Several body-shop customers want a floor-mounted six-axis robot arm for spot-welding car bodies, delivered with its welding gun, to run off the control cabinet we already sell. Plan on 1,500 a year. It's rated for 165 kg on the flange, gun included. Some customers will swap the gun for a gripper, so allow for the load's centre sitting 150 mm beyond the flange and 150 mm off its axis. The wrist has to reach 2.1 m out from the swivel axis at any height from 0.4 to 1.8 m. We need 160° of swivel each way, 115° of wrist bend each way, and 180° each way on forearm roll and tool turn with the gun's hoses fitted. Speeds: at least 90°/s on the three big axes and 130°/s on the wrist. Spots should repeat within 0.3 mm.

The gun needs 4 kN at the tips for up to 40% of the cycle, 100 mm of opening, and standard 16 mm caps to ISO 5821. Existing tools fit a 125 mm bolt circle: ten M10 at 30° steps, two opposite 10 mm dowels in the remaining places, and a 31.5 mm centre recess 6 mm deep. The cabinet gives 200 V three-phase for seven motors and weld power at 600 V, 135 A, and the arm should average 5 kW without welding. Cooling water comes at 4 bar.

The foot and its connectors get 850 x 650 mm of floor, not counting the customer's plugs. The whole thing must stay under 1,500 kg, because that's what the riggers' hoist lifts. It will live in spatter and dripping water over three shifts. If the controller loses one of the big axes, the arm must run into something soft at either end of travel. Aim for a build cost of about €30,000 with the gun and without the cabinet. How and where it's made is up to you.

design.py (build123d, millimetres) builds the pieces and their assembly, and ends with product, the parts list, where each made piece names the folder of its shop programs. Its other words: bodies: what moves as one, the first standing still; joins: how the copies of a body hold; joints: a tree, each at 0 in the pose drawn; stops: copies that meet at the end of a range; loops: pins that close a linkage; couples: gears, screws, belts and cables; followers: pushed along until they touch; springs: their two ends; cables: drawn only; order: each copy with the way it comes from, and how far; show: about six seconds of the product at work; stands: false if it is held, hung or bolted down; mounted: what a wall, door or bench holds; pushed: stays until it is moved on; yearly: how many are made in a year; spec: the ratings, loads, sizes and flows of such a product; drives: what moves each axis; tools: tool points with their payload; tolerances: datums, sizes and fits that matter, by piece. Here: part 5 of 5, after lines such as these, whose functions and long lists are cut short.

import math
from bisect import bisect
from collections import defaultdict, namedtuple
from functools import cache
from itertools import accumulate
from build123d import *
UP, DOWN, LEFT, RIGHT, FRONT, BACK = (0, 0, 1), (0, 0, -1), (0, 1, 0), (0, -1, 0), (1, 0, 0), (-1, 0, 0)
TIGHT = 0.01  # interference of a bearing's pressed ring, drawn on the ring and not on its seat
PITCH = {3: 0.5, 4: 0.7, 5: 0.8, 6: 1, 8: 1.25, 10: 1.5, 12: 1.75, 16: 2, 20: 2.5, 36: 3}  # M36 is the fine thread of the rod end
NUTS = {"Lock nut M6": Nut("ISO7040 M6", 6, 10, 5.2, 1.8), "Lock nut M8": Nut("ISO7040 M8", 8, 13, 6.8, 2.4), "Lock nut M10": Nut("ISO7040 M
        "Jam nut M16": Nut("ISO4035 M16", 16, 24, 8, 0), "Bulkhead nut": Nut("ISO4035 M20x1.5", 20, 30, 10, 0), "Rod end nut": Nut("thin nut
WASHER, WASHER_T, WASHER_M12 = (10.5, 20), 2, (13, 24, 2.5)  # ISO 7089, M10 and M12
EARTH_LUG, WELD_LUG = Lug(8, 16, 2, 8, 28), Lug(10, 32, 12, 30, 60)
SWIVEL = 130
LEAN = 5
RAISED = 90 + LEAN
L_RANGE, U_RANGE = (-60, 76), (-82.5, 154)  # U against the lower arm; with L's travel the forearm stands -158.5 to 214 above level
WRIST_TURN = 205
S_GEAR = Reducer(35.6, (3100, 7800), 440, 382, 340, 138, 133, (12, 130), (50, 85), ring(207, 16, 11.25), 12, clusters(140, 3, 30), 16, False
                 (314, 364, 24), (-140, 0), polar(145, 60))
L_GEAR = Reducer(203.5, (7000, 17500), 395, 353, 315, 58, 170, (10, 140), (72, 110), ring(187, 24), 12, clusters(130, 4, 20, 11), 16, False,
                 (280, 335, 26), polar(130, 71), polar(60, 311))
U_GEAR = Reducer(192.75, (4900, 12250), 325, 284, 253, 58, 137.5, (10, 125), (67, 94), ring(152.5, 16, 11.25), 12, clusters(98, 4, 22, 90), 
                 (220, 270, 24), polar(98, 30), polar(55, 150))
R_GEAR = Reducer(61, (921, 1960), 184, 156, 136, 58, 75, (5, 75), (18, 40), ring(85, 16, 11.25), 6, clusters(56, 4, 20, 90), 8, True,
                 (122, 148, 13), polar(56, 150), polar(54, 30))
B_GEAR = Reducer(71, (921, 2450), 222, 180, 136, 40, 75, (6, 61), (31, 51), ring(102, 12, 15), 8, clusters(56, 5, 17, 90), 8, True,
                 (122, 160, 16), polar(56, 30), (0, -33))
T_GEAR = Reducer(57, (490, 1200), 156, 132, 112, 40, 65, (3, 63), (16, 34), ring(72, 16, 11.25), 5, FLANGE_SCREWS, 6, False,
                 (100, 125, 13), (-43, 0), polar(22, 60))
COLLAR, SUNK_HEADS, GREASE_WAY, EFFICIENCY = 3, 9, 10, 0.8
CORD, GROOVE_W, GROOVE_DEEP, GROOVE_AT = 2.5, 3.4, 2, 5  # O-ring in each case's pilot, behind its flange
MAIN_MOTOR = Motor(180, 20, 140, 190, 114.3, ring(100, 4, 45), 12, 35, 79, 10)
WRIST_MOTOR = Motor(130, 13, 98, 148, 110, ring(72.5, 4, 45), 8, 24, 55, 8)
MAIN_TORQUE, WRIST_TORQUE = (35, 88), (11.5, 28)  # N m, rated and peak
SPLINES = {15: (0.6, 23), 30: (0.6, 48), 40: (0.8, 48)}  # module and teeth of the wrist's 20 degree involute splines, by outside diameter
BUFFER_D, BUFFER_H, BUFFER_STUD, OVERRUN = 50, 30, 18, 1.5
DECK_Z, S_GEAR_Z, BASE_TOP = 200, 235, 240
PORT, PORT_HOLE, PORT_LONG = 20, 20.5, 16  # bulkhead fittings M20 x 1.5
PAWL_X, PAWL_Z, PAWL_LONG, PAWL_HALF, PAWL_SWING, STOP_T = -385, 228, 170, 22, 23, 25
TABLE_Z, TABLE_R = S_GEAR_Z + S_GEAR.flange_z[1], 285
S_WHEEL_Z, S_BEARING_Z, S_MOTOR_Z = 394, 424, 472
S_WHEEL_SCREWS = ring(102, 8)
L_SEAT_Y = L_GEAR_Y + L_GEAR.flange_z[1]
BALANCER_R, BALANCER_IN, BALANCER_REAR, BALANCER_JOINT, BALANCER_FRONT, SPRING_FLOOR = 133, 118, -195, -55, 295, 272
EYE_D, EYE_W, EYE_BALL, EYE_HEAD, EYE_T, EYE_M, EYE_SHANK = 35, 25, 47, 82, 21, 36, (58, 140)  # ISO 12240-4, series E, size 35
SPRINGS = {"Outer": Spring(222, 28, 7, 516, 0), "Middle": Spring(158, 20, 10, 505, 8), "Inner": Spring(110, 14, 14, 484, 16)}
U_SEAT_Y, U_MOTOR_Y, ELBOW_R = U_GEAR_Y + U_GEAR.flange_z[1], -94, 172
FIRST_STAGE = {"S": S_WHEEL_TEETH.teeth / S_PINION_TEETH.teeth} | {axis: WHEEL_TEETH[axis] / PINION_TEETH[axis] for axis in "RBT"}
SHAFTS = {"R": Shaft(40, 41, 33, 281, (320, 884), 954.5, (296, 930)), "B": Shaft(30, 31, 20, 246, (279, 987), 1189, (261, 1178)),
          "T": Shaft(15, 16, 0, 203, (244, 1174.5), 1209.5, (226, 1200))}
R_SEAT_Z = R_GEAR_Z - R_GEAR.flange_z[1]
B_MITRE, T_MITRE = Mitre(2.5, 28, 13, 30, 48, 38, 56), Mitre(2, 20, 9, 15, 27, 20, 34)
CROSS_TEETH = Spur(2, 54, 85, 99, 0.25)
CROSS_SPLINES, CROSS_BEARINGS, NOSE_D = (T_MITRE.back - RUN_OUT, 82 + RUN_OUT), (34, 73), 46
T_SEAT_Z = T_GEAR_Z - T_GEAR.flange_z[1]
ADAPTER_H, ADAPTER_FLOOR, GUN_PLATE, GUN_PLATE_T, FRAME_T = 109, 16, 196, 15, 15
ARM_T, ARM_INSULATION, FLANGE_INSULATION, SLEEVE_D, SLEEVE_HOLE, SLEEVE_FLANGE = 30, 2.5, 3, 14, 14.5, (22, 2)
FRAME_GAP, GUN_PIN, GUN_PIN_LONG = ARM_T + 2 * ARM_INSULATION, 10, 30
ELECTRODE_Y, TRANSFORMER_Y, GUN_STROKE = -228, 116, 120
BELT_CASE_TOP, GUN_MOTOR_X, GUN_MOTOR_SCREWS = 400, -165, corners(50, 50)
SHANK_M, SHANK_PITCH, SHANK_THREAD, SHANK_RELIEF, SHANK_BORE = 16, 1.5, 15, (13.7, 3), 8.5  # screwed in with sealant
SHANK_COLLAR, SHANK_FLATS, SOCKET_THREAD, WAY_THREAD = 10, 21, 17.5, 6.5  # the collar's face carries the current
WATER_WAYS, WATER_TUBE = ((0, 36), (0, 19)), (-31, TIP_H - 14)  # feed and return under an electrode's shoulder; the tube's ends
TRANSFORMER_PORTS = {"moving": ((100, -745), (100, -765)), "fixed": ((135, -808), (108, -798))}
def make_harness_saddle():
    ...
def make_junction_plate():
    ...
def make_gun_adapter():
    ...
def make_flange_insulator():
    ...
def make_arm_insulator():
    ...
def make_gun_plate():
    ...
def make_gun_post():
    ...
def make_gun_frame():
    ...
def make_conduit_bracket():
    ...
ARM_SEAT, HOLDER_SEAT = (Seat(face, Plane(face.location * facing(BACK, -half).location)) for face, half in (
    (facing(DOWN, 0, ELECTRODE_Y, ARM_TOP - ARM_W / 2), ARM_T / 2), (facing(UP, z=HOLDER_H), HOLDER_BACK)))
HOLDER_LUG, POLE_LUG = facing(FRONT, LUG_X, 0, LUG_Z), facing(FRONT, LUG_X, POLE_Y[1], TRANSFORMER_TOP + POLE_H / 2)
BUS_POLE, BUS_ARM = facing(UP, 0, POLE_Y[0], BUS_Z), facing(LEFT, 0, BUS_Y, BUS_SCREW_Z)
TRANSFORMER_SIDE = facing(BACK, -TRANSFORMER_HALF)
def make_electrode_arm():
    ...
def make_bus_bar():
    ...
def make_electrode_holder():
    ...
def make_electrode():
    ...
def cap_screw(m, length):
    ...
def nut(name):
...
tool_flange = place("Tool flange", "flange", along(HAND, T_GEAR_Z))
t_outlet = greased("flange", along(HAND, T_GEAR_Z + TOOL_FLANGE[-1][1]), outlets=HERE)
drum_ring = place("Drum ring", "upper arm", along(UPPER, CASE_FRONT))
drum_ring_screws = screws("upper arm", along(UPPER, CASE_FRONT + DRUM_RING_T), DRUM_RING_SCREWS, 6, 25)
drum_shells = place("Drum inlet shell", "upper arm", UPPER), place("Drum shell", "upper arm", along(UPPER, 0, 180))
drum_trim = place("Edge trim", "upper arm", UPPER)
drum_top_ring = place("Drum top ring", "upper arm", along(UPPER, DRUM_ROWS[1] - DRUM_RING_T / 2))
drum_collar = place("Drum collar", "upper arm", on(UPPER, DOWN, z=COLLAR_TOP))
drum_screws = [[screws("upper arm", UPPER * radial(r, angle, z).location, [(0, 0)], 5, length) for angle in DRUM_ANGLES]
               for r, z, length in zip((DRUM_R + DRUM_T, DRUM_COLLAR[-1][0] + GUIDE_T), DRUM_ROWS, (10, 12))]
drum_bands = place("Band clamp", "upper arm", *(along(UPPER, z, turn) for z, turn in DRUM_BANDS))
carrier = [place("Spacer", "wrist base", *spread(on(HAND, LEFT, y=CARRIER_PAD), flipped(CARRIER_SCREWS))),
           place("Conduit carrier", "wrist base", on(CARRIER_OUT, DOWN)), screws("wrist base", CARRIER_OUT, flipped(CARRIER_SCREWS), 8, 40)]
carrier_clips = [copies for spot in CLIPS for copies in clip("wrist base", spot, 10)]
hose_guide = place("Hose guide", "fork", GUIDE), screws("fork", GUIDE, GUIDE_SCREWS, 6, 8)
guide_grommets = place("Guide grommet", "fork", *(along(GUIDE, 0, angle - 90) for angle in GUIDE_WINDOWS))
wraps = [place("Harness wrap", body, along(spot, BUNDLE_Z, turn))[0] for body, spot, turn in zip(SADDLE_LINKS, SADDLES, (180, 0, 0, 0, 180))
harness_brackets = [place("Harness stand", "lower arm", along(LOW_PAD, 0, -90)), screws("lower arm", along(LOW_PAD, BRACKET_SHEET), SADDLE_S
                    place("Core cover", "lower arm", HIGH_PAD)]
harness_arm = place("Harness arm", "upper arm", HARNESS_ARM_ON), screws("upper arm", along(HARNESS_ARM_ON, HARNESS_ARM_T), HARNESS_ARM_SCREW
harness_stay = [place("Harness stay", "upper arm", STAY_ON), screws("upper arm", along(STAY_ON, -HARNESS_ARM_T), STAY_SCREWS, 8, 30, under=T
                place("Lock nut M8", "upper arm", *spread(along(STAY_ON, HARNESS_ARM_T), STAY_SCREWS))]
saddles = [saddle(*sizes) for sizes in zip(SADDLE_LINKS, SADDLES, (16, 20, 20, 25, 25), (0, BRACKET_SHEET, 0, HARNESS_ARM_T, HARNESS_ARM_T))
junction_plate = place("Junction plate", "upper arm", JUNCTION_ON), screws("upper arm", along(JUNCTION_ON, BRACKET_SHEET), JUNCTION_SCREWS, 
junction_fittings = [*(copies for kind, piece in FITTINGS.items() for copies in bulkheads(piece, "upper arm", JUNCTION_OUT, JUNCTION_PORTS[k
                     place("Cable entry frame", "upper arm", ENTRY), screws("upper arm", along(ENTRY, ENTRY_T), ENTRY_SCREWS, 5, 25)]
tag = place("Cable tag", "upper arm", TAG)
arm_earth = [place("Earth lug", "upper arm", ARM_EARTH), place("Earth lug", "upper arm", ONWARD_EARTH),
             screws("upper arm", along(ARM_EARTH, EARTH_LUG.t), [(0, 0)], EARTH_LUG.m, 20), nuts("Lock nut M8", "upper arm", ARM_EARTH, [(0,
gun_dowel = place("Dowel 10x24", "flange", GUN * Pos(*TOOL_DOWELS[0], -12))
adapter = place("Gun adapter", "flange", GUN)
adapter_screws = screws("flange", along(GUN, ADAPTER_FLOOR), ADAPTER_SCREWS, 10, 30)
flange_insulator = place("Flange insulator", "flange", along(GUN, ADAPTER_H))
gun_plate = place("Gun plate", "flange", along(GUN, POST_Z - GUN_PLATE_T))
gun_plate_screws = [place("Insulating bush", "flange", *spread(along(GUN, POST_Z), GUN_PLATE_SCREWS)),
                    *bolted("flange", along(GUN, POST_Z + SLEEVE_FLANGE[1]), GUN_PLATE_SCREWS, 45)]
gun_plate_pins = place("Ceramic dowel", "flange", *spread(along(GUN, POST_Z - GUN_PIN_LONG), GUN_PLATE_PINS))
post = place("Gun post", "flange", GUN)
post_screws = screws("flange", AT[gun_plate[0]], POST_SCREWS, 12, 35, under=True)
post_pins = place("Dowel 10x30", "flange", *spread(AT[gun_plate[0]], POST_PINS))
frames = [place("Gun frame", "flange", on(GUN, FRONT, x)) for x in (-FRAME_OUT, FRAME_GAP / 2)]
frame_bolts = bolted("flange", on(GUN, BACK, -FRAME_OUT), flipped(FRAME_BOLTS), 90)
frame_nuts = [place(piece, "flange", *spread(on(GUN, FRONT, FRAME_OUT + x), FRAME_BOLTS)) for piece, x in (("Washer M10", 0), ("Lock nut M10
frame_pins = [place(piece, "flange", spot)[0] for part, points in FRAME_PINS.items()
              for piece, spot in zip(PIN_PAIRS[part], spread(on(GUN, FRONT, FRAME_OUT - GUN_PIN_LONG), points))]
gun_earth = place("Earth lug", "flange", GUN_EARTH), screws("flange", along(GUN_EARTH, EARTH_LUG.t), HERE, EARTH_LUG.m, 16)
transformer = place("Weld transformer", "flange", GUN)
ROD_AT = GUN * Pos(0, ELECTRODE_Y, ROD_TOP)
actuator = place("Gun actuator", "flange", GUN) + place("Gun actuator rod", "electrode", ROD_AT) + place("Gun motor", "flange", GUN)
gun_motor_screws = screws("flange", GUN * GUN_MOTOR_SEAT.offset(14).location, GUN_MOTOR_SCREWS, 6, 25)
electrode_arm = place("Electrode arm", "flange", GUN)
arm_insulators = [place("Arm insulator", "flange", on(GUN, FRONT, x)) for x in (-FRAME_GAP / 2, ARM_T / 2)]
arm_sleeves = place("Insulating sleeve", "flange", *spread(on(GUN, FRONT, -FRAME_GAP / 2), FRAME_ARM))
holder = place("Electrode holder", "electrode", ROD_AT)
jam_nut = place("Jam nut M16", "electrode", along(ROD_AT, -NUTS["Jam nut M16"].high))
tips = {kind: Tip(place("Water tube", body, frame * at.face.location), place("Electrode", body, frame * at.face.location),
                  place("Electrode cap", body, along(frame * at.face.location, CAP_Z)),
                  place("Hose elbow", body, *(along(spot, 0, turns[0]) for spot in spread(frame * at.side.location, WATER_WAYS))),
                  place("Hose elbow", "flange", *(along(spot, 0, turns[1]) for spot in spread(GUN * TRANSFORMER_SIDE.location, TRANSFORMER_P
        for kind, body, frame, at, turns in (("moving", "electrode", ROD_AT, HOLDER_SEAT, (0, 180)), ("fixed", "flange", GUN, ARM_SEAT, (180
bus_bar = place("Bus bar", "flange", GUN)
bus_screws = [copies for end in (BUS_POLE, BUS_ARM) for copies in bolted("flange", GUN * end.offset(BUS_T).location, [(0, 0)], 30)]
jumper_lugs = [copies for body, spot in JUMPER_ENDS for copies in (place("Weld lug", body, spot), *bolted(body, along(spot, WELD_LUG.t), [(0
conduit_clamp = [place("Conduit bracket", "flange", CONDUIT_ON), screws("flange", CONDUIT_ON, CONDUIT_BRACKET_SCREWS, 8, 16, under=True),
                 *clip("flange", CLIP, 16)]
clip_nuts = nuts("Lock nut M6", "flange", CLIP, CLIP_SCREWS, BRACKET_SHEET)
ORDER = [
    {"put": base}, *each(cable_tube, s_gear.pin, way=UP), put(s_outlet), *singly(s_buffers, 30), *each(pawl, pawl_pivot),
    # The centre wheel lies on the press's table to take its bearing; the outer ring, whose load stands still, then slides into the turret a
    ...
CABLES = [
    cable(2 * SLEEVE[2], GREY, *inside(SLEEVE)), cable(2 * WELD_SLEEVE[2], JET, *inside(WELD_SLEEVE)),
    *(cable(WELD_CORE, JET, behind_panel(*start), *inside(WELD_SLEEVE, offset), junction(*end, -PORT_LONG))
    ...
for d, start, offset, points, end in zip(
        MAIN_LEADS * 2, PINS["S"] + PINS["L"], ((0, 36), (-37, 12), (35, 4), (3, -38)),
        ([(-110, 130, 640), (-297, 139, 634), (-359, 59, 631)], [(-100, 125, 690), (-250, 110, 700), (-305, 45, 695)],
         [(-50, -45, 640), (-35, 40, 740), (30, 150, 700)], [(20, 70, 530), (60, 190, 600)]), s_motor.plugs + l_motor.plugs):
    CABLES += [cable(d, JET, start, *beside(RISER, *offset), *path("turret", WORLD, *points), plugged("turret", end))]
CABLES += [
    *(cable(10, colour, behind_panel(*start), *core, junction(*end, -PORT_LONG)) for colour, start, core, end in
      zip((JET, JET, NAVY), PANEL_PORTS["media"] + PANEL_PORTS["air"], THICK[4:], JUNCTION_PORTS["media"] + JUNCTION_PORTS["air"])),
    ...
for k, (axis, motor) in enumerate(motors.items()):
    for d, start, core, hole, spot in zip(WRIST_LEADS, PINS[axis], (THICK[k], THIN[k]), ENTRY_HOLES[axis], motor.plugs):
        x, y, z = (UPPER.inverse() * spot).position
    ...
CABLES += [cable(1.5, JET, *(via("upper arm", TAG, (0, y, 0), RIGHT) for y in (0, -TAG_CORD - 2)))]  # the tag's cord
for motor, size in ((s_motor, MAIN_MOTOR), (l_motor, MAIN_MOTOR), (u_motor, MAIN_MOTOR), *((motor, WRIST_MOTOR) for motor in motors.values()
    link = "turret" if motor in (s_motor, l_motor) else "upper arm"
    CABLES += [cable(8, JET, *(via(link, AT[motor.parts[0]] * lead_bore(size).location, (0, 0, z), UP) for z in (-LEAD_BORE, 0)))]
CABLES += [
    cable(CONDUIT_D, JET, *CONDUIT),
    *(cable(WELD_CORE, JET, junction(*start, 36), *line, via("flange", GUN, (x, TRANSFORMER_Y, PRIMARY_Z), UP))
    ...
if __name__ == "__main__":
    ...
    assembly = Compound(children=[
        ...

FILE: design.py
        *[at * make_harness_saddle() for at in PLACES["Harness saddle"]],  # Harness saddle
        AT["Junction plate-1"] * make_junction_plate(),  # Junction plate-1
        AT["Cable entry frame-1"] * entry_frame(),  # Cable entry frame-1
        AT["Cable tag-1"] * cable_tag(),  # Cable tag-1
        AT["Dowel 10x24-1"] * sleeve(0, 10 + TIGHT, 24),  # Dowel 10x24-1
        AT["Gun adapter-1"] * make_gun_adapter(),  # Gun adapter-1
        AT["Flange insulator-1"] * make_flange_insulator(),  # Flange insulator-1
        AT["Gun plate-1"] * make_gun_plate(),  # Gun plate-1
        *[at * insulating_bush() for at in PLACES["Insulating bush"]],  # Insulating bush
        *[at * sleeve(*WASHER, WASHER_T) for at in PLACES["Washer M10"]],  # Washer M10
        *[at * sleeve(0, GUN_PIN + 2 * TIGHT, GUN_PIN_LONG) for at in PLACES["Ceramic dowel"]],  # Ceramic dowel
        AT["Gun post-1"] * make_gun_post(),  # Gun post-1
        *[at * sleeve(0, GUN_PIN + TIGHT, GUN_PIN_LONG) for at in PLACES["Dowel 10x30"]],  # Dowel 10x30
        *[at * make_gun_frame() for at in PLACES["Gun frame"]],  # Gun frame
        *[at * nut("Lock nut M10") for at in PLACES["Lock nut M10"]],  # Lock nut M10
        AT["Diamond pin 10x30-1"] * diamond_pin(GUN_PIN, GUN_PIN_LONG - FRAME_T, FRAME_T),  # Diamond pin 10x30-1
        AT["Weld transformer-1"] * gun_transformer(),  # Weld transformer-1
        AT["Gun actuator-1"] * gun_actuator(),  # Gun actuator-1
        AT["Gun actuator rod-1"] * gun_rod(),  # Gun actuator rod-1
        AT["Gun motor-1"] * gun_motor(),  # Gun motor-1
        AT["Electrode arm-1"] * make_electrode_arm(),  # Electrode arm-1
        *[at * make_arm_insulator() for at in PLACES["Arm insulator"]],  # Arm insulator
        *[at * sleeve(WASHER[0], SLEEVE_D, FRAME_GAP - 0.5) for at in PLACES["Insulating sleeve"]],  # Insulating sleeve
        AT["Electrode holder-1"] * make_electrode_holder(),  # Electrode holder-1
        AT["Jam nut M16-1"] * nut("Jam nut M16"),  # Jam nut M16-1
        *[at * water_tube() for at in PLACES["Water tube"]],  # Water tube
        *[at * make_electrode() for at in PLACES["Electrode"]],  # Electrode
        *[at * electrode_cap() for at in PLACES["Electrode cap"]],  # Electrode cap
        *[at * hose_elbow() for at in PLACES["Hose elbow"]],  # Hose elbow
        AT["Bus bar-1"] * make_bus_bar(),  # Bus bar-1
        *[at * lug(WELD_LUG) for at in PLACES["Weld lug"]],  # Weld lug
        AT["Conduit bracket-1"] * make_conduit_bracket(),  # Conduit bracket-1
        *[at * nut("Lock nut M6") for at in PLACES["Lock nut M6"]],  # Lock nut M6
        *[at * cap_screw(3, 6) for at in PLACES["Cap screw M3x6, thread lock"]],  # Cap screw M3x6, thread lock
        *[at * cap_screw(4, 8) for at in PLACES["Cap screw M4x8, thread lock"]],  # Cap screw M4x8, thread lock
        *[at * cap_screw(5, 10) for at in PLACES["Cap screw M5x10, thread lock"]],  # Cap screw M5x10, thread lock
        *[at * cap_screw(5, 12) for at in PLACES["Cap screw M5x12, thread lock"]],  # Cap screw M5x12, thread lock
        *[at * cap_screw(5, 25) for at in PLACES["Cap screw M5x25"]],  # Cap screw M5x25
        *[at * cap_screw(6, 8) for at in PLACES["Cap screw M6x8, thread lock"]],  # Cap screw M6x8, thread lock
        *[at * cap_screw(6, 10) for at in PLACES["Cap screw M6x10, thread lock"]],  # Cap screw M6x10, thread lock
        *[at * cap_screw(6, 16) for at in PLACES["Cap screw M6x16, thread lock"]],  # Cap screw M6x16, thread lock
        *[at * cap_screw(6, 20) for at in PLACES["Cap screw M6x20"]],  # Cap screw M6x20
        *[at * cap_screw(6, 25) for at in PLACES["Cap screw M6x25"]],  # Cap screw M6x25
        *[at * cap_screw(6, 35) for at in PLACES["Cap screw M6x35"]],  # Cap screw M6x35
        *[at * cap_screw(6, 70) for at in PLACES["Cap screw M6x70"]],  # Cap screw M6x70
        AT["Cap screw M8x12, thread lock-1"] * cap_screw(8, 12),  # Cap screw M8x12, thread lock-1
        *[at * cap_screw(8, 16) for at in PLACES["Cap screw M8x16, thread lock"]],  # Cap screw M8x16, thread lock
        *[at * cap_screw(8, 20) for at in PLACES["Cap screw M8x20, thread lock"]],  # Cap screw M8x20, thread lock
        *[at * cap_screw(8, 25) for at in PLACES["Cap screw M8x25"]],  # Cap screw M8x25
        *[at * cap_screw(8, 30) for at in PLACES["Cap screw M8x30"]],  # Cap screw M8x30
        *[at * cap_screw(8, 40) for at in PLACES["Cap screw M8x40"]],  # Cap screw M8x40
        *[at * cap_screw(8, 45) for at in PLACES["Cap screw M8x45"]],  # Cap screw M8x45
        *[at * cap_screw(8, 80) for at in PLACES["Cap screw M8x80"]],  # Cap screw M8x80
        *[at * cap_screw(10, 30) for at in PLACES["Cap screw M10x30"]],  # Cap screw M10x30
        *[at * cap_screw(10, 45) for at in PLACES["Cap screw M10x45"]],  # Cap screw M10x45
        *[at * cap_screw(10, 90) for at in PLACES["Cap screw M10x90"]],  # Cap screw M10x90
        *[at * cap_screw(12, 30) for at in PLACES["Cap screw M12x30, thread lock"]],  # Cap screw M12x30, thread lock
        *[at * cap_screw(12, 35) for at in PLACES["Cap screw M12x35"]],  # Cap screw M12x35
        *[at * cap_screw(12, 40) for at in PLACES["Cap screw M12x40"]],  # Cap screw M12x40
        *[at * cap_screw(12, 45) for at in PLACES["Cap screw M12x45"]],  # Cap screw M12x45
        *[at * cap_screw(12, 45) for at in PLACES["Cap screw M12x45, thread lock"]],  # Cap screw M12x45, thread lock
        *[at * cap_screw(12, 55) for at in PLACES["Cap screw M12x55"]],  # Cap screw M12x55
        *[at * cap_screw(12, 60) for at in PLACES["Cap screw M12x60"]],  # Cap screw M12x60
        *[at * cap_screw(16, 50) for at in PLACES["Cap screw M16x50"]],  # Cap screw M16x50
        *[at * cap_screw(16, 55) for at in PLACES["Cap screw M16x55"]],  # Cap screw M16x55
        *[at * cap_screw(16, 60) for at in PLACES["Cap screw M16x60"]],  # Cap screw M16x60
        AT["Cap screw M20x45, thread lock-1"] * cap_screw(20, 45),  # Cap screw M20x45, thread lock-1
    ])


# ---------------------------------------------------------------- Product
BLUE, BLACK, ZINC = "#2b3399 paint", "black paint", "zinc steel"
IRON, GEAR_STEEL, SHAFT_STEEL, C45, SHEET, ALLOY = ("ductile iron", "case-hardening steel 16MnCr5", "alloy steel 42CrMo4", "steel C45", "mild steel S235",
                                                    "aluminium 6061-T6")


def thread(m, start, end, male=False, pitch=None):
    return {"male": male, "d": m, "pitch": pitch or PITCH[m], "from": list(start), "to": list(end)}


def bought(name, grams, finish="steel", material=C45, threads=()):
    return {"bought": name, "grams": grams, "finish": finish, "material": material, "threads": list(threads)}


MADE = {
    (IRON, BLUE): ["Base", "Turret", "Lower arm", "Elbow casing", "Wrist base", "Wrist fork", "Balancer housing", "Balancer can", "Trunnion bracket"],
    ("aluminium A356", BLUE): ["Forearm"],
    (ALLOY, BLUE): ["Motor plate", "Bend cover", "Gear cover"],
    (GEAR_STEEL, "steel"): ["Centre wheel", "Swivel pinion", "Cross gear", *(f"{axis} {kind}" for axis in "RBT" for kind in ("pinion", "wheel"))],
    (SHAFT_STEEL, "steel"): ["R drive shaft", "B drive shaft", "Cross shaft"],
    (C45, "steel"): ["T drive shaft"],
    (SHAFT_STEEL, "blackened steel"): ["Crank pin"],
    (SHAFT_STEEL, BLUE): ["Trunnion pin"],
    (C45, "blackened steel"): ["Bevel cartridge", "Wrist trunnion", "Cross cartridge", "Spring seat"],
    (C45, "#b5a23c zinc steel"): ["Tool flange"],
    ("hardened shaft steel", "chrome"): ["Balancer rod"],
    ("spring steel", "blackened steel"): [f"{which} balancer spring" for which in SPRINGS],
    (SHEET, BLUE): ["Connector plate", "Water plate", "Battery lid", "Core cover"],
    (SHEET, BLACK): ["Harness stand", "Harness arm", "Harness stay", "Junction plate", "Conduit carrier", "Conduit bracket", "Gun plate", "Gun post"],
    ("structural steel S355", ZINC): ["Stop dog", "Stop pawl"],
    (SHEET, ZINC): ["Cable tube", "Harness saddle", "Conduit clip"],
    ("steel DC01", BLACK): ["Drum shell", "Drum inlet shell"],
    ("aluminium 3003-H14", BLACK): ["Drum collar", "Hose guide"],
    (ALLOY, BLACK): ["Drum ring", "Drum top ring", "Gun adapter"],
    (ALLOY, "aluminium"): ["Gun frame"],
    ("copper", "copper"): ["Bus bar", "Electrode arm", "Electrode holder", "Electrode"],  # all but the bus bar are CuCrZr
    ("phenolic laminate", "#4a3322 plastic"): ["Flange insulator", "Arm insulator"],
    ("rubber NBR", "black rubber"): ["Panel gasket", "Harness grommet", "Hose grommet"],
    ("FR4", "green plastic"): ["Battery board"],
}
PIECES = {name: {"folder": name.lower().replace(" ", "_"), "material": material, "finish": finish} for (material, finish), names in MADE.items() for name in names}
PIECES |= {name: {"bought": f"ISO4762 M{m}x{length} 12.9", "finish": "blackened steel"} for name, (m, length) in SCREWS.items()}
PIECES |= {name: {"bought": size.standard} for name, size in NUTS.items()}
for axis, gear, kilos in (("S", S_GEAR, (31, 39, 4)), ("L", L_GEAR, (29, 65, 2.4)), ("U", U_GEAR, (15, 37, 1.5)), ("R", R_GEAR, (3.2, 5.2, 0.6)),
                          ("B", B_GEAR, (5.8, 5.6, 0.6)), ("T", T_GEAR, (2.2, 3.4, 0.5))):
    unit = f"{axis} axis two-stage cycloidal reducer {gear.flange} mm, {gear.ratio}:1, {gear.torque[0]} N m, with angular-contact main bearings and output seal"
    bore, outside, width = gear.bearing
    taps = [] if gear.through else [thread(gear.out_m, (x, y, 0), (x, y, thread_depth(gear))) for x, y in gear.out_holes]
    PIECES |= {f"{axis} reducer case": bought(unit, 1000 * kilos[0], BLUE, SHAFT_STEEL),
               f"{axis} reducer carrier": bought(unit, 1000 * kilos[1], "steel", SHAFT_STEEL, taps),
               f"{axis} reducer input gear": bought(unit, 1000 * kilos[2], "blackened steel", GEAR_STEEL),
               f"{axis} reducer main bearing": bought(unit, (outside ** 2 - bore ** 2) * width // 280, material="bearing steel 100Cr6"),
               f"{axis} reducer O ring": {"bought": f"ORING {gear.pilot - 2 * GROOVE_DEEP}x{CORD}", "material": "rubber NBR"}}
PIECES["S reducer input gear"]["threads"] = [thread(8, (x, y, S_WHEEL_Z - S_GEAR_Z), (x, y, S_WHEEL_Z - S_GEAR_Z - 14)) for x, y in S_WHEEL_SCREWS]
PIECES["Electrode"]["threads"] = [thread(SHANK_M, (0, 0, -SHANK_RELIEF[1]), (0, 0, -SHANK_THREAD), True, SHANK_PITCH)]
for name, at in (("Electrode arm", ARM_SEAT), ("Electrode holder", HOLDER_SEAT)):
    PIECES[name]["threads"] = [thread(SHANK_M, at.face.origin, at.face.offset(-SOCKET_THREAD).origin, pitch=SHANK_PITCH)]
for name, motor, rating, holds, grams in (("Main motor", MAIN_MOTOR, "5.5 kW, {} N m, {} N m peak".format(*MAIN_TORQUE), 50, (14000, 7000, 4600, 500, 900)),
                                          ("Wrist motor", WRIST_MOTOR, "1.8 kW, {} N m, {} N m peak".format(*WRIST_TORQUE), 16, (4800, 2400, 1700, 200, 400))):
    unit = f"AC servo motor 200 V {rating}, to 4000 rpm, with thermal protector and shaft seal; stator and rotor in their bearings"
    brake = f"spring-applied holding brake 24 V 24 W, {holds} N m"
    encoder = f"absolute multi-turn encoder 17 bit, 5 V 1 W, in its cover for frame {motor.square}"
    PIECES |= {f"{name} stator": bought(unit, grams[0], BLACK, threads=[thread(6, (*at, -motor.stator), (*at, 14 - motor.stator)) for at in tie_screws(motor)]),
               f"{name} rotor": bought(unit, grams[1], threads=[thread(motor.m, (0, 0, motor.reach), (0, 0, motor.reach - 2.5 * motor.m))]),
               f"{name} brake": bought(brake, grams[2], BLACK), f"{name} brake disc": bought(brake, grams[3]),
               f"{name} encoder": bought(encoder, grams[4], BLACK, ALLOY), f"{name} encoder disc": bought(encoder, 20, "aluminium", ALLOY)}
for name, unit, grams in ((6002, "sealed ball bearing 6002, 15x32x9", 30), (6006, "sealed ball bearing 6006, 30x55x13", 116), (6008, "sealed ball bearing 6008, 40x68x15", 190),
                          (6906, "sealed ball bearing 6906, 30x47x9", 50), (6818, "sealed ball bearing 6818, 90x115x13", 280),
                          (6824, "ball bearing 6824, 120x150x16", 540), ("GE40", "sealed spherical plain bearing GE40ES-2RS, 40x62x28", 300)):
    PIECES |= {f"Bearing {name} {part} ring": bought(unit, grams * share, material="bearing steel 100Cr6") for part, share in (("inner", 0.6), ("outer", 0.4))}
for size, gear, grams in (("Large", B_MITRE, 400), ("Small", T_MITRE, 90)):
    PIECES[f"{size} mitre gear"] = bought(f"hardened and lapped mitre gear, module {gear.module}, {gear.teeth} teeth, splined bore", grams, material=GEAR_STEEL,
                                          threads=[thread(5, (gear.hub / 2, 0, gear.back - 6), (gear.bore / 2, 0, gear.back - 6))])
PORT_THREAD = [thread(PORT, (0, 0, 0), (0, 0, -PORT_LONG), True, 1.5)]
GUN_DRIVE = "servo gun actuator 5 kN: 200 V 1.5 kW servo with absolute encoder and 24 V brake, belt, ball screw and insulated rod"
ROD_END = "rod end ISO 12240-4 E 35, M36x3, sealed and lined with PTFE fabric"
PIECES |= {f"End washer M{m}": bought(f"large washer ISO 7094, {outside} x {t}", outside * outside * t // 180, ZINC) for m, (_, outside, t) in WASHERS.items()}
PIECES |= {
    "Needle bearing": bought("drawn-cup needle bearing HK1812", 11, material="bearing steel 100Cr6"),
    "Needle bearing ring": bought("inner ring IR 15 x 18 x 16.5 for a needle bearing", 10, material="bearing steel 100Cr6"),
    "Tube lip seal": bought("radial shaft seal 100x125x12", 70, "black rubber", "rubber NBR"),
    "Motor lip seal": bought("radial shaft seal 55x72x8", 25, "black rubber", "rubber FKM"),
    "Roll lip seal": bought("radial shaft seal 40x55x8", 18, "black rubber", "rubber FKM"),
    "Rod bush": bought("wrapped bronze bush lined with PTFE, 50x55x50", 165, "bronze", "phosphor bronze"),
    "Rod wiper": bought("cased rod wiper 50x60x7", 15, "black rubber", "rubber NBR"),
    "Rod end": bought(ROD_END, 1250, ZINC, threads=[thread(EYE_M, *((0, 0, -z) for z in EYE_SHANK), True)]),
    "Rod end ball": bought(ROD_END, 130, "chrome", "bearing steel 100Cr6"),
    "Rod end nut": bought(NUTS["Rod end nut"].standard, 230, ZINC, threads=[thread(EYE_M, (0, 0, 0), (0, 0, NUTS["Rod end nut"].high))]),
    "Breather": bought("porous press-in breather 7.5 x 8", 0.3, "black plastic", "HDPE"),
    "Can plug": bought("sealing plug 48 mm", 30, "black plastic", "LDPE"),
    "Stop buffer": bought("urethane buffer 50 x 30 on a steel plate with an M12 stud", 130, "black rubber", "TPU", [thread(12, (0, 0, 0), (0, 0, -BUFFER_STUD), True)]),
    "Shoulder screw": bought("shoulder screw ISO 7379 20x30, M16, with thread lock", 175, "blackened steel", SHAFT_STEEL, [thread(16, (0, 0, 0), (0, 0, -22), True)]),
    "Grease nipple": bought("grease nipple DIN 71412 M8", 6, ZINC, threads=[thread(8, (0, 0, 0), (0, 0, -6), True)]),
    "Grease plug": bought("socket plug DIN 906 M8 with thread sealant", 2, ZINC, threads=[thread(8, (0, 0, 0), (0, 0, -6), True)]),
    "Shim": bought("shim DIN 988 15x21, 0.5 to 1.5 thick", 1.3),
    "Spacer": bought("steel spacer 8.4 x 16 x 20", 23, "blackened steel"),
    "Circlip": bought("circlip DIN 472 32x1.2", 2, "blackened steel", "spring steel"),
    "Set screw": {"bought": "ISO4026 M5x6"},
    "Dowel 8x24": {"bought": "ISO2338 8x24"},
    "Dowel 10x24": {"bought": "ISO2338 10x24"},
    "Dowel 10x30": {"bought": "ISO2338 10x30"},
    "Ceramic dowel": bought("insulating dowel pin of zirconia, 10 m6 x 30", 14, "white plastic", "ceramic"),
    "Insulating sleeve": bought("insulating sleeve for M10, 10.5 x 14 x 34.5", 3, "#4a3322 plastic", "phenolic laminate"),
    "Insulating bush": bought("flanged insulating bush for M10, 14 x 17", 2.5, "#4a3322 plastic", "phenolic laminate"),
    "Electrode cap": bought("spot-welding electrode cap ISO 5821 B 16x20, CuCrZr", 22, "copper", "copper"),
    "Diamond pin": bought("ground diamond dowel pin 8 x 24, shank p6, head e8", 8),
    "Diamond pin 10x30": bought("ground diamond dowel pin 10 x 30, shank p6, head e8", 15),
    "Washer M10": {"bought": "ISO7089 M10"},
    "Washer M12": {"bought": "ISO7089 M12"},
    "Earth lug": bought("crimp lug 10 mm2, M8, for the protective earth", 6, "copper", "copper"),
    "Weld lug": bought("pressed end of a weld jumper, 400 mm2", 330, "copper", "copper"),
    "Hose elbow": bought("swivel push-in elbow for 8 mm hose, M8 with thread sealant", 22, "brass", "brass C360", [thread(8, (0, 0, 0), (0, 0, -6), True)]),
    "Water tube": bought("electrode water tube M6 x 75", 10, "brass", "brass C360", [thread(6, (0, 0, WATER_TUBE[0] + 8), (0, 0, WATER_TUBE[0]), True)]),
    "Harness wrap": bought("rubber strip 40 x 4", 45, "black rubber", "rubber NBR"),
    "Guide grommet": bought("rubber grommet for a 66 mm hole", 50, "black rubber", "rubber NBR"),
    "Edge trim": bought("rubber grommet strip for 2 mm sheet", 12, "black rubber", "rubber NBR"),
    "Standoff": {"bought": "STANDOFF M3x8"},
    "Hose union": bought("bulkhead hose union M20x1.5", 80, "brass", "brass C360", PORT_THREAD),
    "Round socket": bought("keyed round connector M20x1.5", 70, "aluminium", ALLOY, PORT_THREAD),
    "Weld power gland": bought("single-pole weld power bulkhead connector 600 V 135 A, M20x1.5", 150, "black plastic", "PA6-GF30 V0", PORT_THREAD),
    "Power inlet": bought("keyed modular heavy-duty connector 690 V: 9 contacts of 120 A, 12 of 45 A, 15 of 10 A, and earth", 750, "aluminium", ALLOY),
    "Encoder inlet": bought("keyed heavy-duty connector, 45 poles, for the encoders", 180, "aluminium", ALLOY),
    "Cable entry frame": bought("split cable entry frame, size 10, with strain-relief grommets", 110, "black plastic", "PA6-GF30 V0"),
    "Band clamp": bought("band clamp 270 x 20 with its M6 screw", 250, BLACK, "steel DC01"),
    "Cable tag": bought("cable tag 55 x 44", 4, "#6f7c80 plastic", "PVC"),
    "Weld transformer": bought("medium-frequency weld transformer 90 kVA with diodes, thermostat and water manifold", 19000, "#8d8a84 paint", threads=[
        *(thread(10, pole.origin, pole.offset(-20).origin) for pole in (BUS_POLE, POLE_LUG)),
        *(thread(8, *(TRANSFORMER_SIDE.from_local_coords((*at, z)) for z in (0, -10))) for at in sum(TRANSFORMER_PORTS.values(), ()))]),

    "Gun actuator": bought(GUN_DRIVE, 12000, "aluminium", ALLOY, [thread(6, *(GUN_MOTOR_SEAT.from_local_coords((*at, z)) for z in (0, -14))) for at in GUN_MOTOR_SCREWS]),
    "Gun motor": bought(GUN_DRIVE, 8000, BLACK),
    "Gun actuator rod": bought(GUN_DRIVE, 1800, "chrome", threads=[thread(16, (0, 0, -12), (0, 0, 16), True)]),
}


def hinge(name, parent, child, spot, axis, **more):
    return {"name": name, "type": "hinge", "on": parent, "moves": child, "at": list(spot.position), "axis": axis, **more}


def held(axis):
    """The wrist's gear trains are coupled: while one axis runs, the controller holds the others."""
    return {other: 0 for other in "SLURBT" if other != axis}


def spindle(body, parent, copies, axis, z=0):
    """A shaft or gear that turns without end."""
    return hinge(body, parent, body, along(AT[copies[0]], z), axis)


def mesh(follows, drive, ratio, follower, driver):
    return {"follows": follows, "drive": drive, "ratio": ratio, "between": follower + driver}


def geared(follows, drive, ratio, unit, output=1):
    return {**mesh(follows, drive, ratio, unit.parts[2:3], [unit.parts[output]]), "unit": True}


def drive(joint, motor, rated, peak, speed, **more):
    return {"joint": joint, "by": motor, "rated": rated, "peak": peak, "speed": speed, "brake": True, **more}


def rating(motor_torque, gear, first_stage=1):
    """Rated and peak torque at a joint: what its motor gives through the gears, or what its reducer bears if that is less."""
    return [min(10 * int(torque * first_stage * gear.ratio * EFFICIENCY / 10), most) for torque, most in zip(motor_torque, gear.torque)]


def spline_tooth(frame, d, z):
    return list((frame * Pos(math.prod(SPLINES[d]) / 2, 0, z)).position)


def spring_end(body, coil, z):
    return [body, list((BALANCER * Pos(0, (coil.d - coil.wire) / 2, z)).position)]


def move(seconds, s, lower, upper, r, b, t, gun=0):
    return {"move": {"S": s, "L": lower, "U": upper, "R": r, "B": b, "T": t, "gun": gun}, "seconds": seconds}


product = {
    "name": "Six-axis spot-welding robot arm, 165 kg, with spring balancer and servo gun",
    "yearly": 1500,
    "pieces": PIECES,
    "bodies": BODIES,
    "joins": [
        *([*a, *b, "press"] for a, b in ((cable_tube, base), (tube_seal, turret), (l_seal, turret), (u_seal, casing), (crank_pin, lower_arm), (rod_bush, housing),
                                         (wiper, housing), (roll_seal, forearm), (bevel_cartridge, wrist_base), (s_gear.pin, base), (l_gear.pin, lower_arm),
                                         (u_gear.pin, lower_arm), (forearm_pin, casing), (r_gear.pin, wrist_base), (b_gear.pin, wrist_base), (t_gear.pin, tool_flange),
                                         (plug, can), (needle_bearing, shafts["B"]), (needle_ring, shafts["T"]),
                                         (gun_dowel, tool_flange), *((grommet, base) for grommet in grommets),
                                         *((tip.cap, tip.electrode) for tip in tips.values()))),
        *([copy, *plate, "press"] for copies, plate in ((gun_plate_pins + post_pins, gun_plate), (frame_pins, frames[1])) for copy in copies),
        *([wrap, *fixed[0], "glue"] for wrap, fixed in zip(wraps, saddles)),  # the glue only keeps a wrap in its saddle, whose screws clamp it
        *([copy, *drum_shells[1], "clamp"] for copy in drum_bands), [*circlip, *motor_plate, "snap"],
        *([copy, *lid, "press"] for copy in standoffs), *([copy, *casing, "press"] for copy in plate_dowels),
        *([copy, *shell, "press"] for copies, shell in zip(breathers, (housing, can)) for copy in copies),
        *([rings[0], *shaft, "press"] for rings, shaft in (
            (s_bearing, s_wheel), (fork_bearing, wrist_trunnion), (r_bearing, shafts["R"]), *((rings, shafts["B"]) for rings in (b_bearing, *neck_bearings)),
            (plate_bearing, shafts["T"]), (t_bearing, shafts["T"]), *((rings, cross.shaft) for cross in (first_cross, second_cross) for rings in cross.bearings))),
        *([rings[1], *bore, "press"] for rings, bore in ((fork_bearing, fork), *((rings, housing) for rings in trunnion_bearings))),
    ],
    "joints": [
        hinge("S", "base", "turret", Pos(0, 0, TABLE_Z), UP, range=[-180 - SWIVEL, 180 - SWIVEL]),
        hinge("L", "turret", "lower arm", along(L_AXIS, L_SEAT_Y), LEFT, range=[a - LEAN for a in L_RANGE]),
        hinge("U", "lower arm", "upper arm", along(U_AXIS, U_SEAT_Y), RIGHT, range=[a - RAISED for a in U_RANGE]),
        hinge("R", "upper arm", "wrist base", along(UPPER, R_SEAT_Z), UP, range=[-WRIST_TURN, WRIST_TURN], after=held("R")),
        hinge("B", "wrist base", "fork", HAND, LEFT, range=[-130, 130], after=held("B")),
        hinge("T", "fork", "flange", along(HAND, T_SEAT_Z), UP, range=[-WRIST_TURN, WRIST_TURN], after=held("T")),
        # The gun's travel ends where the electrodes meet; the actuator has stroke to spare for their wear
        {"name": "gun", "type": "slide", "on": "flange", "moves": "electrode", "at": list(along(ROD_AT, -100).position), "axis": UP, "range": [0, GUN_STROKE]},
        hinge("trunnion", "turret", "balancer", BALANCER, LEFT),
        hinge("stop pawl", "base", "stop pawl", along(AT[pawl[0]], STOP_T / 2), UP, range=[-PAWL_SWING, PAWL_SWING], holds_by="load"),
        {"name": "balancer rod", "type": "slide", "on": "balancer", "moves": "balancer rod", "at": list(AT[rod_bush[0]].position), "axis": list(PULL),
         "range": [min(ROD_TRAVEL), max(ROD_TRAVEL)]},
        spindle("S wheel", "turret", s_bearing, UP), spindle("S rotor", "turret", s_motor.parts, UP),
        spindle("L rotor", "turret", l_motor.parts, LEFT), spindle("U rotor", "upper arm", u_motor.parts, RIGHT),
        *(spindle(f"{axis} rotor", "upper arm", motors[axis].parts, UP) for axis in "RBT"),
        spindle("R shaft", "upper arm", r_bearing, UP), spindle("B wheel", "upper arm", wheels["B"], UP), spindle("T wheel", "upper arm", wheels["T"], UP),
        spindle("B shaft", "wrist base", neck_bearings[1], UP), spindle("T shaft", "wrist base", needle_bearing, UP),
        spindle("B input", "wrist base", b_gear.parts, LEFT), spindle("first cross shaft", "wrist base", first_cross.bearings[1], LEFT),
        spindle("first cross gear", "fork", first_cross.gear, LEFT, CROSS_TEETH.z0), spindle("second cross shaft", "fork", second_cross.bearings[1], LEFT),
        spindle("T input", "fork", t_gear.parts, UP, T_GEAR.length),
    ],
    "stops": [{"joint": "stop pawl", "at": side * PAWL_SWING, "between": [*pawl, copy]} for side, copy in zip((1, -1), s_buffers)],
    "followers": [{"joint": "stop pawl", "between": pawl + dog, "pushed": True}],
    # The crank pin, three splines, and the T input's bearing in its carrier. The B and T wheels and the first cross gear are splined to shafts that run
    # in one link, and mesh in the next: each stands as a body of its own, and its spline as a pin
    "loops": [{"between": ["balancer rod", "lower arm"], "at": list(EYE), "axis": LEFT},
              {"between": ["first cross gear", "first cross shaft"], "at": spline_tooth(AT[first_cross.shaft[0]], T_MITRE.bore, CROSS_SPLINES[1] + 4), "axis": LEFT},
              *({"between": [f"{axis} wheel", f"{axis} shaft"], "at": spline_tooth(UPPER, SHAFTS[axis].d, SHAFTS[axis].splines[0] - 4), "axis": UP} for axis in "BT"),
              {"between": ["T input", "flange"], "at": list(along(AT[t_gear.parts[0]], collar_levels(T_GEAR)[0]).position), "axis": UP}],
    "couples": [
        geared("S wheel", "S", S_GEAR.ratio, s_gear), mesh("S rotor", "S wheel", -FIRST_STAGE["S"], s_pinion, s_wheel),
        geared("L rotor", "L", L_GEAR.ratio, l_gear), geared("U rotor", "U", -U_GEAR.ratio, u_gear), geared("R shaft", "R", R_GEAR.ratio, r_gear),
        geared("B input", "B", -B_GEAR.ratio, b_gear, output=0), mesh("B shaft", "B input", -1, b_drive_mitre[0], b_input_mitre[0]),
        geared("T input", "T", T_GEAR.ratio, t_gear), mesh("second cross shaft", "T input", -1, second_cross.mitre[0], t_input_mitre[0]),
        mesh("first cross gear", "second cross shaft", -1, first_cross.gear, second_cross.gear),
        mesh("T shaft", "first cross shaft", 1, t_drive_mitre[0], first_cross.mitre[0]),
        *(mesh(f"{axis} rotor", wheel, -FIRST_STAGE[axis], pinions[axis], wheels[axis]) for axis, wheel in zip("RBT", ("R shaft", "B wheel", "T wheel"))),
    ],
    "springs": [{"copy": copy, "from": spring_end("balancer", coil, SPRING_FLOOR - coil.step), "to": spring_end("balancer rod", coil, ROD_REAR + coil.step)}
                for copy, coil in zip(springs, SPRINGS.values())],
    "drives": [drive("S", s_motor.parts, *rating(MAIN_TORQUE, S_GEAR, FIRST_STAGE["S"]), 110), drive("L", l_motor.parts, *rating(MAIN_TORQUE, L_GEAR), 110),
               drive("U", u_motor.parts, *rating(MAIN_TORQUE, U_GEAR), 110), drive("R", motors["R"].parts, *rating(WRIST_TORQUE, R_GEAR, FIRST_STAGE["R"]), 175),
               drive("B", motors["B"].parts, *rating(WRIST_TORQUE, B_GEAR, FIRST_STAGE["B"]), 150, **{"with": "R"}),
               drive("T", motors["T"].parts, *rating(WRIST_TORQUE, T_GEAR, FIRST_STAGE["T"]), 240, **{"with": "B"}), drive("gun", actuator[:2], 3000, 5000, 300)],
    "tools": [{"on": tool_flange[0], "at": list(GUN.position), "payload_kg": 165}],  # the gun's 75 kg are part of it, not on top of it
    # Supply rails, all from the controller's cabinet, which also holds the fuses, drives, brake outputs, contactors and stop circuit:
    #   200 V three-phase, one drive a motor: Power inlet -> unbroken leads to S, L and U (42 A, 110 A peak, on 120 A contacts) and to R, B and T
    #     (17 A, 42 A peak, on 45 A contacts); -> round socket on the junction plate -> conduit -> gun motor (11 A)
    #   24 V brakes, 1 A each: one output a motor, two cores of its power lead
    #   5 V encoders, 0.2 A each: Encoder inlet -> encoder leads, the gun's by a second round socket; 3.6 V back-up from the Battery board, 0.2 mA
    #   600 V 1 kHz weld power, 135 A, from the weld inverter: two cores, each with its own connector at the base and at the junction plate -> conduit -> transformer and its thermostat
    #   Protective earth: Power inlet -> a lug in the base, and a lug on the junction plate -> conduit -> a lug on the gun's frame; a core of each power lead
    # Cooling water, 4 bar: Water plate -> two blue hoses -> junction plate -> conduit -> transformer -> both electrodes, and back by the red hoses
    "cables": CABLES,
    "order": ORDER,
    "show": [move(1.5, -30, 20, -75, 0, 70, -90), move(0.6, -30, 20, -75, 0, 70, -90, GUN_STROKE), move(0.6, -30, 20, -75, 0, 70, -90),
             move(1, -95, 35, -50, 50, 55, 0), move(0.6, -95, 35, -50, 50, 55, 0, GUN_STROKE), move(0.6, -95, 35, -50, 50, 55, 0),
             move(1.4, 0, 0, 0, 0, 0, 0)],
    "stands": False,
    # The gun is bolted up with its electrodes in line; its dowel holes are then reamed through both pieces; the actuator sits on a round and a diamond pin
    "tolerances": {"together": [["Gun adapter", "Gun plate"], ["Gun plate", "Gun post"], ["Gun frame", "Gun post"], ["Gun frame", "Electrode arm"]]},
    "mounted": base,  # by eight M20 anchors and two dowels, which belong to the floor plate
    "spec": {"grams": 1175000, "volts": 200, "watts": 5000, "mates": [[tool_flange[0], "PCD 125"]],
             "flows": [{"of": "water", "bar": 4, "bore": 3,
                        **{end: list((AT[copy] * ELBOW_MOUTH.offset(-3).location).position) for end, copy in zip(("in", "out"), tip.elbows)}} for tip in tips.values()]},
}
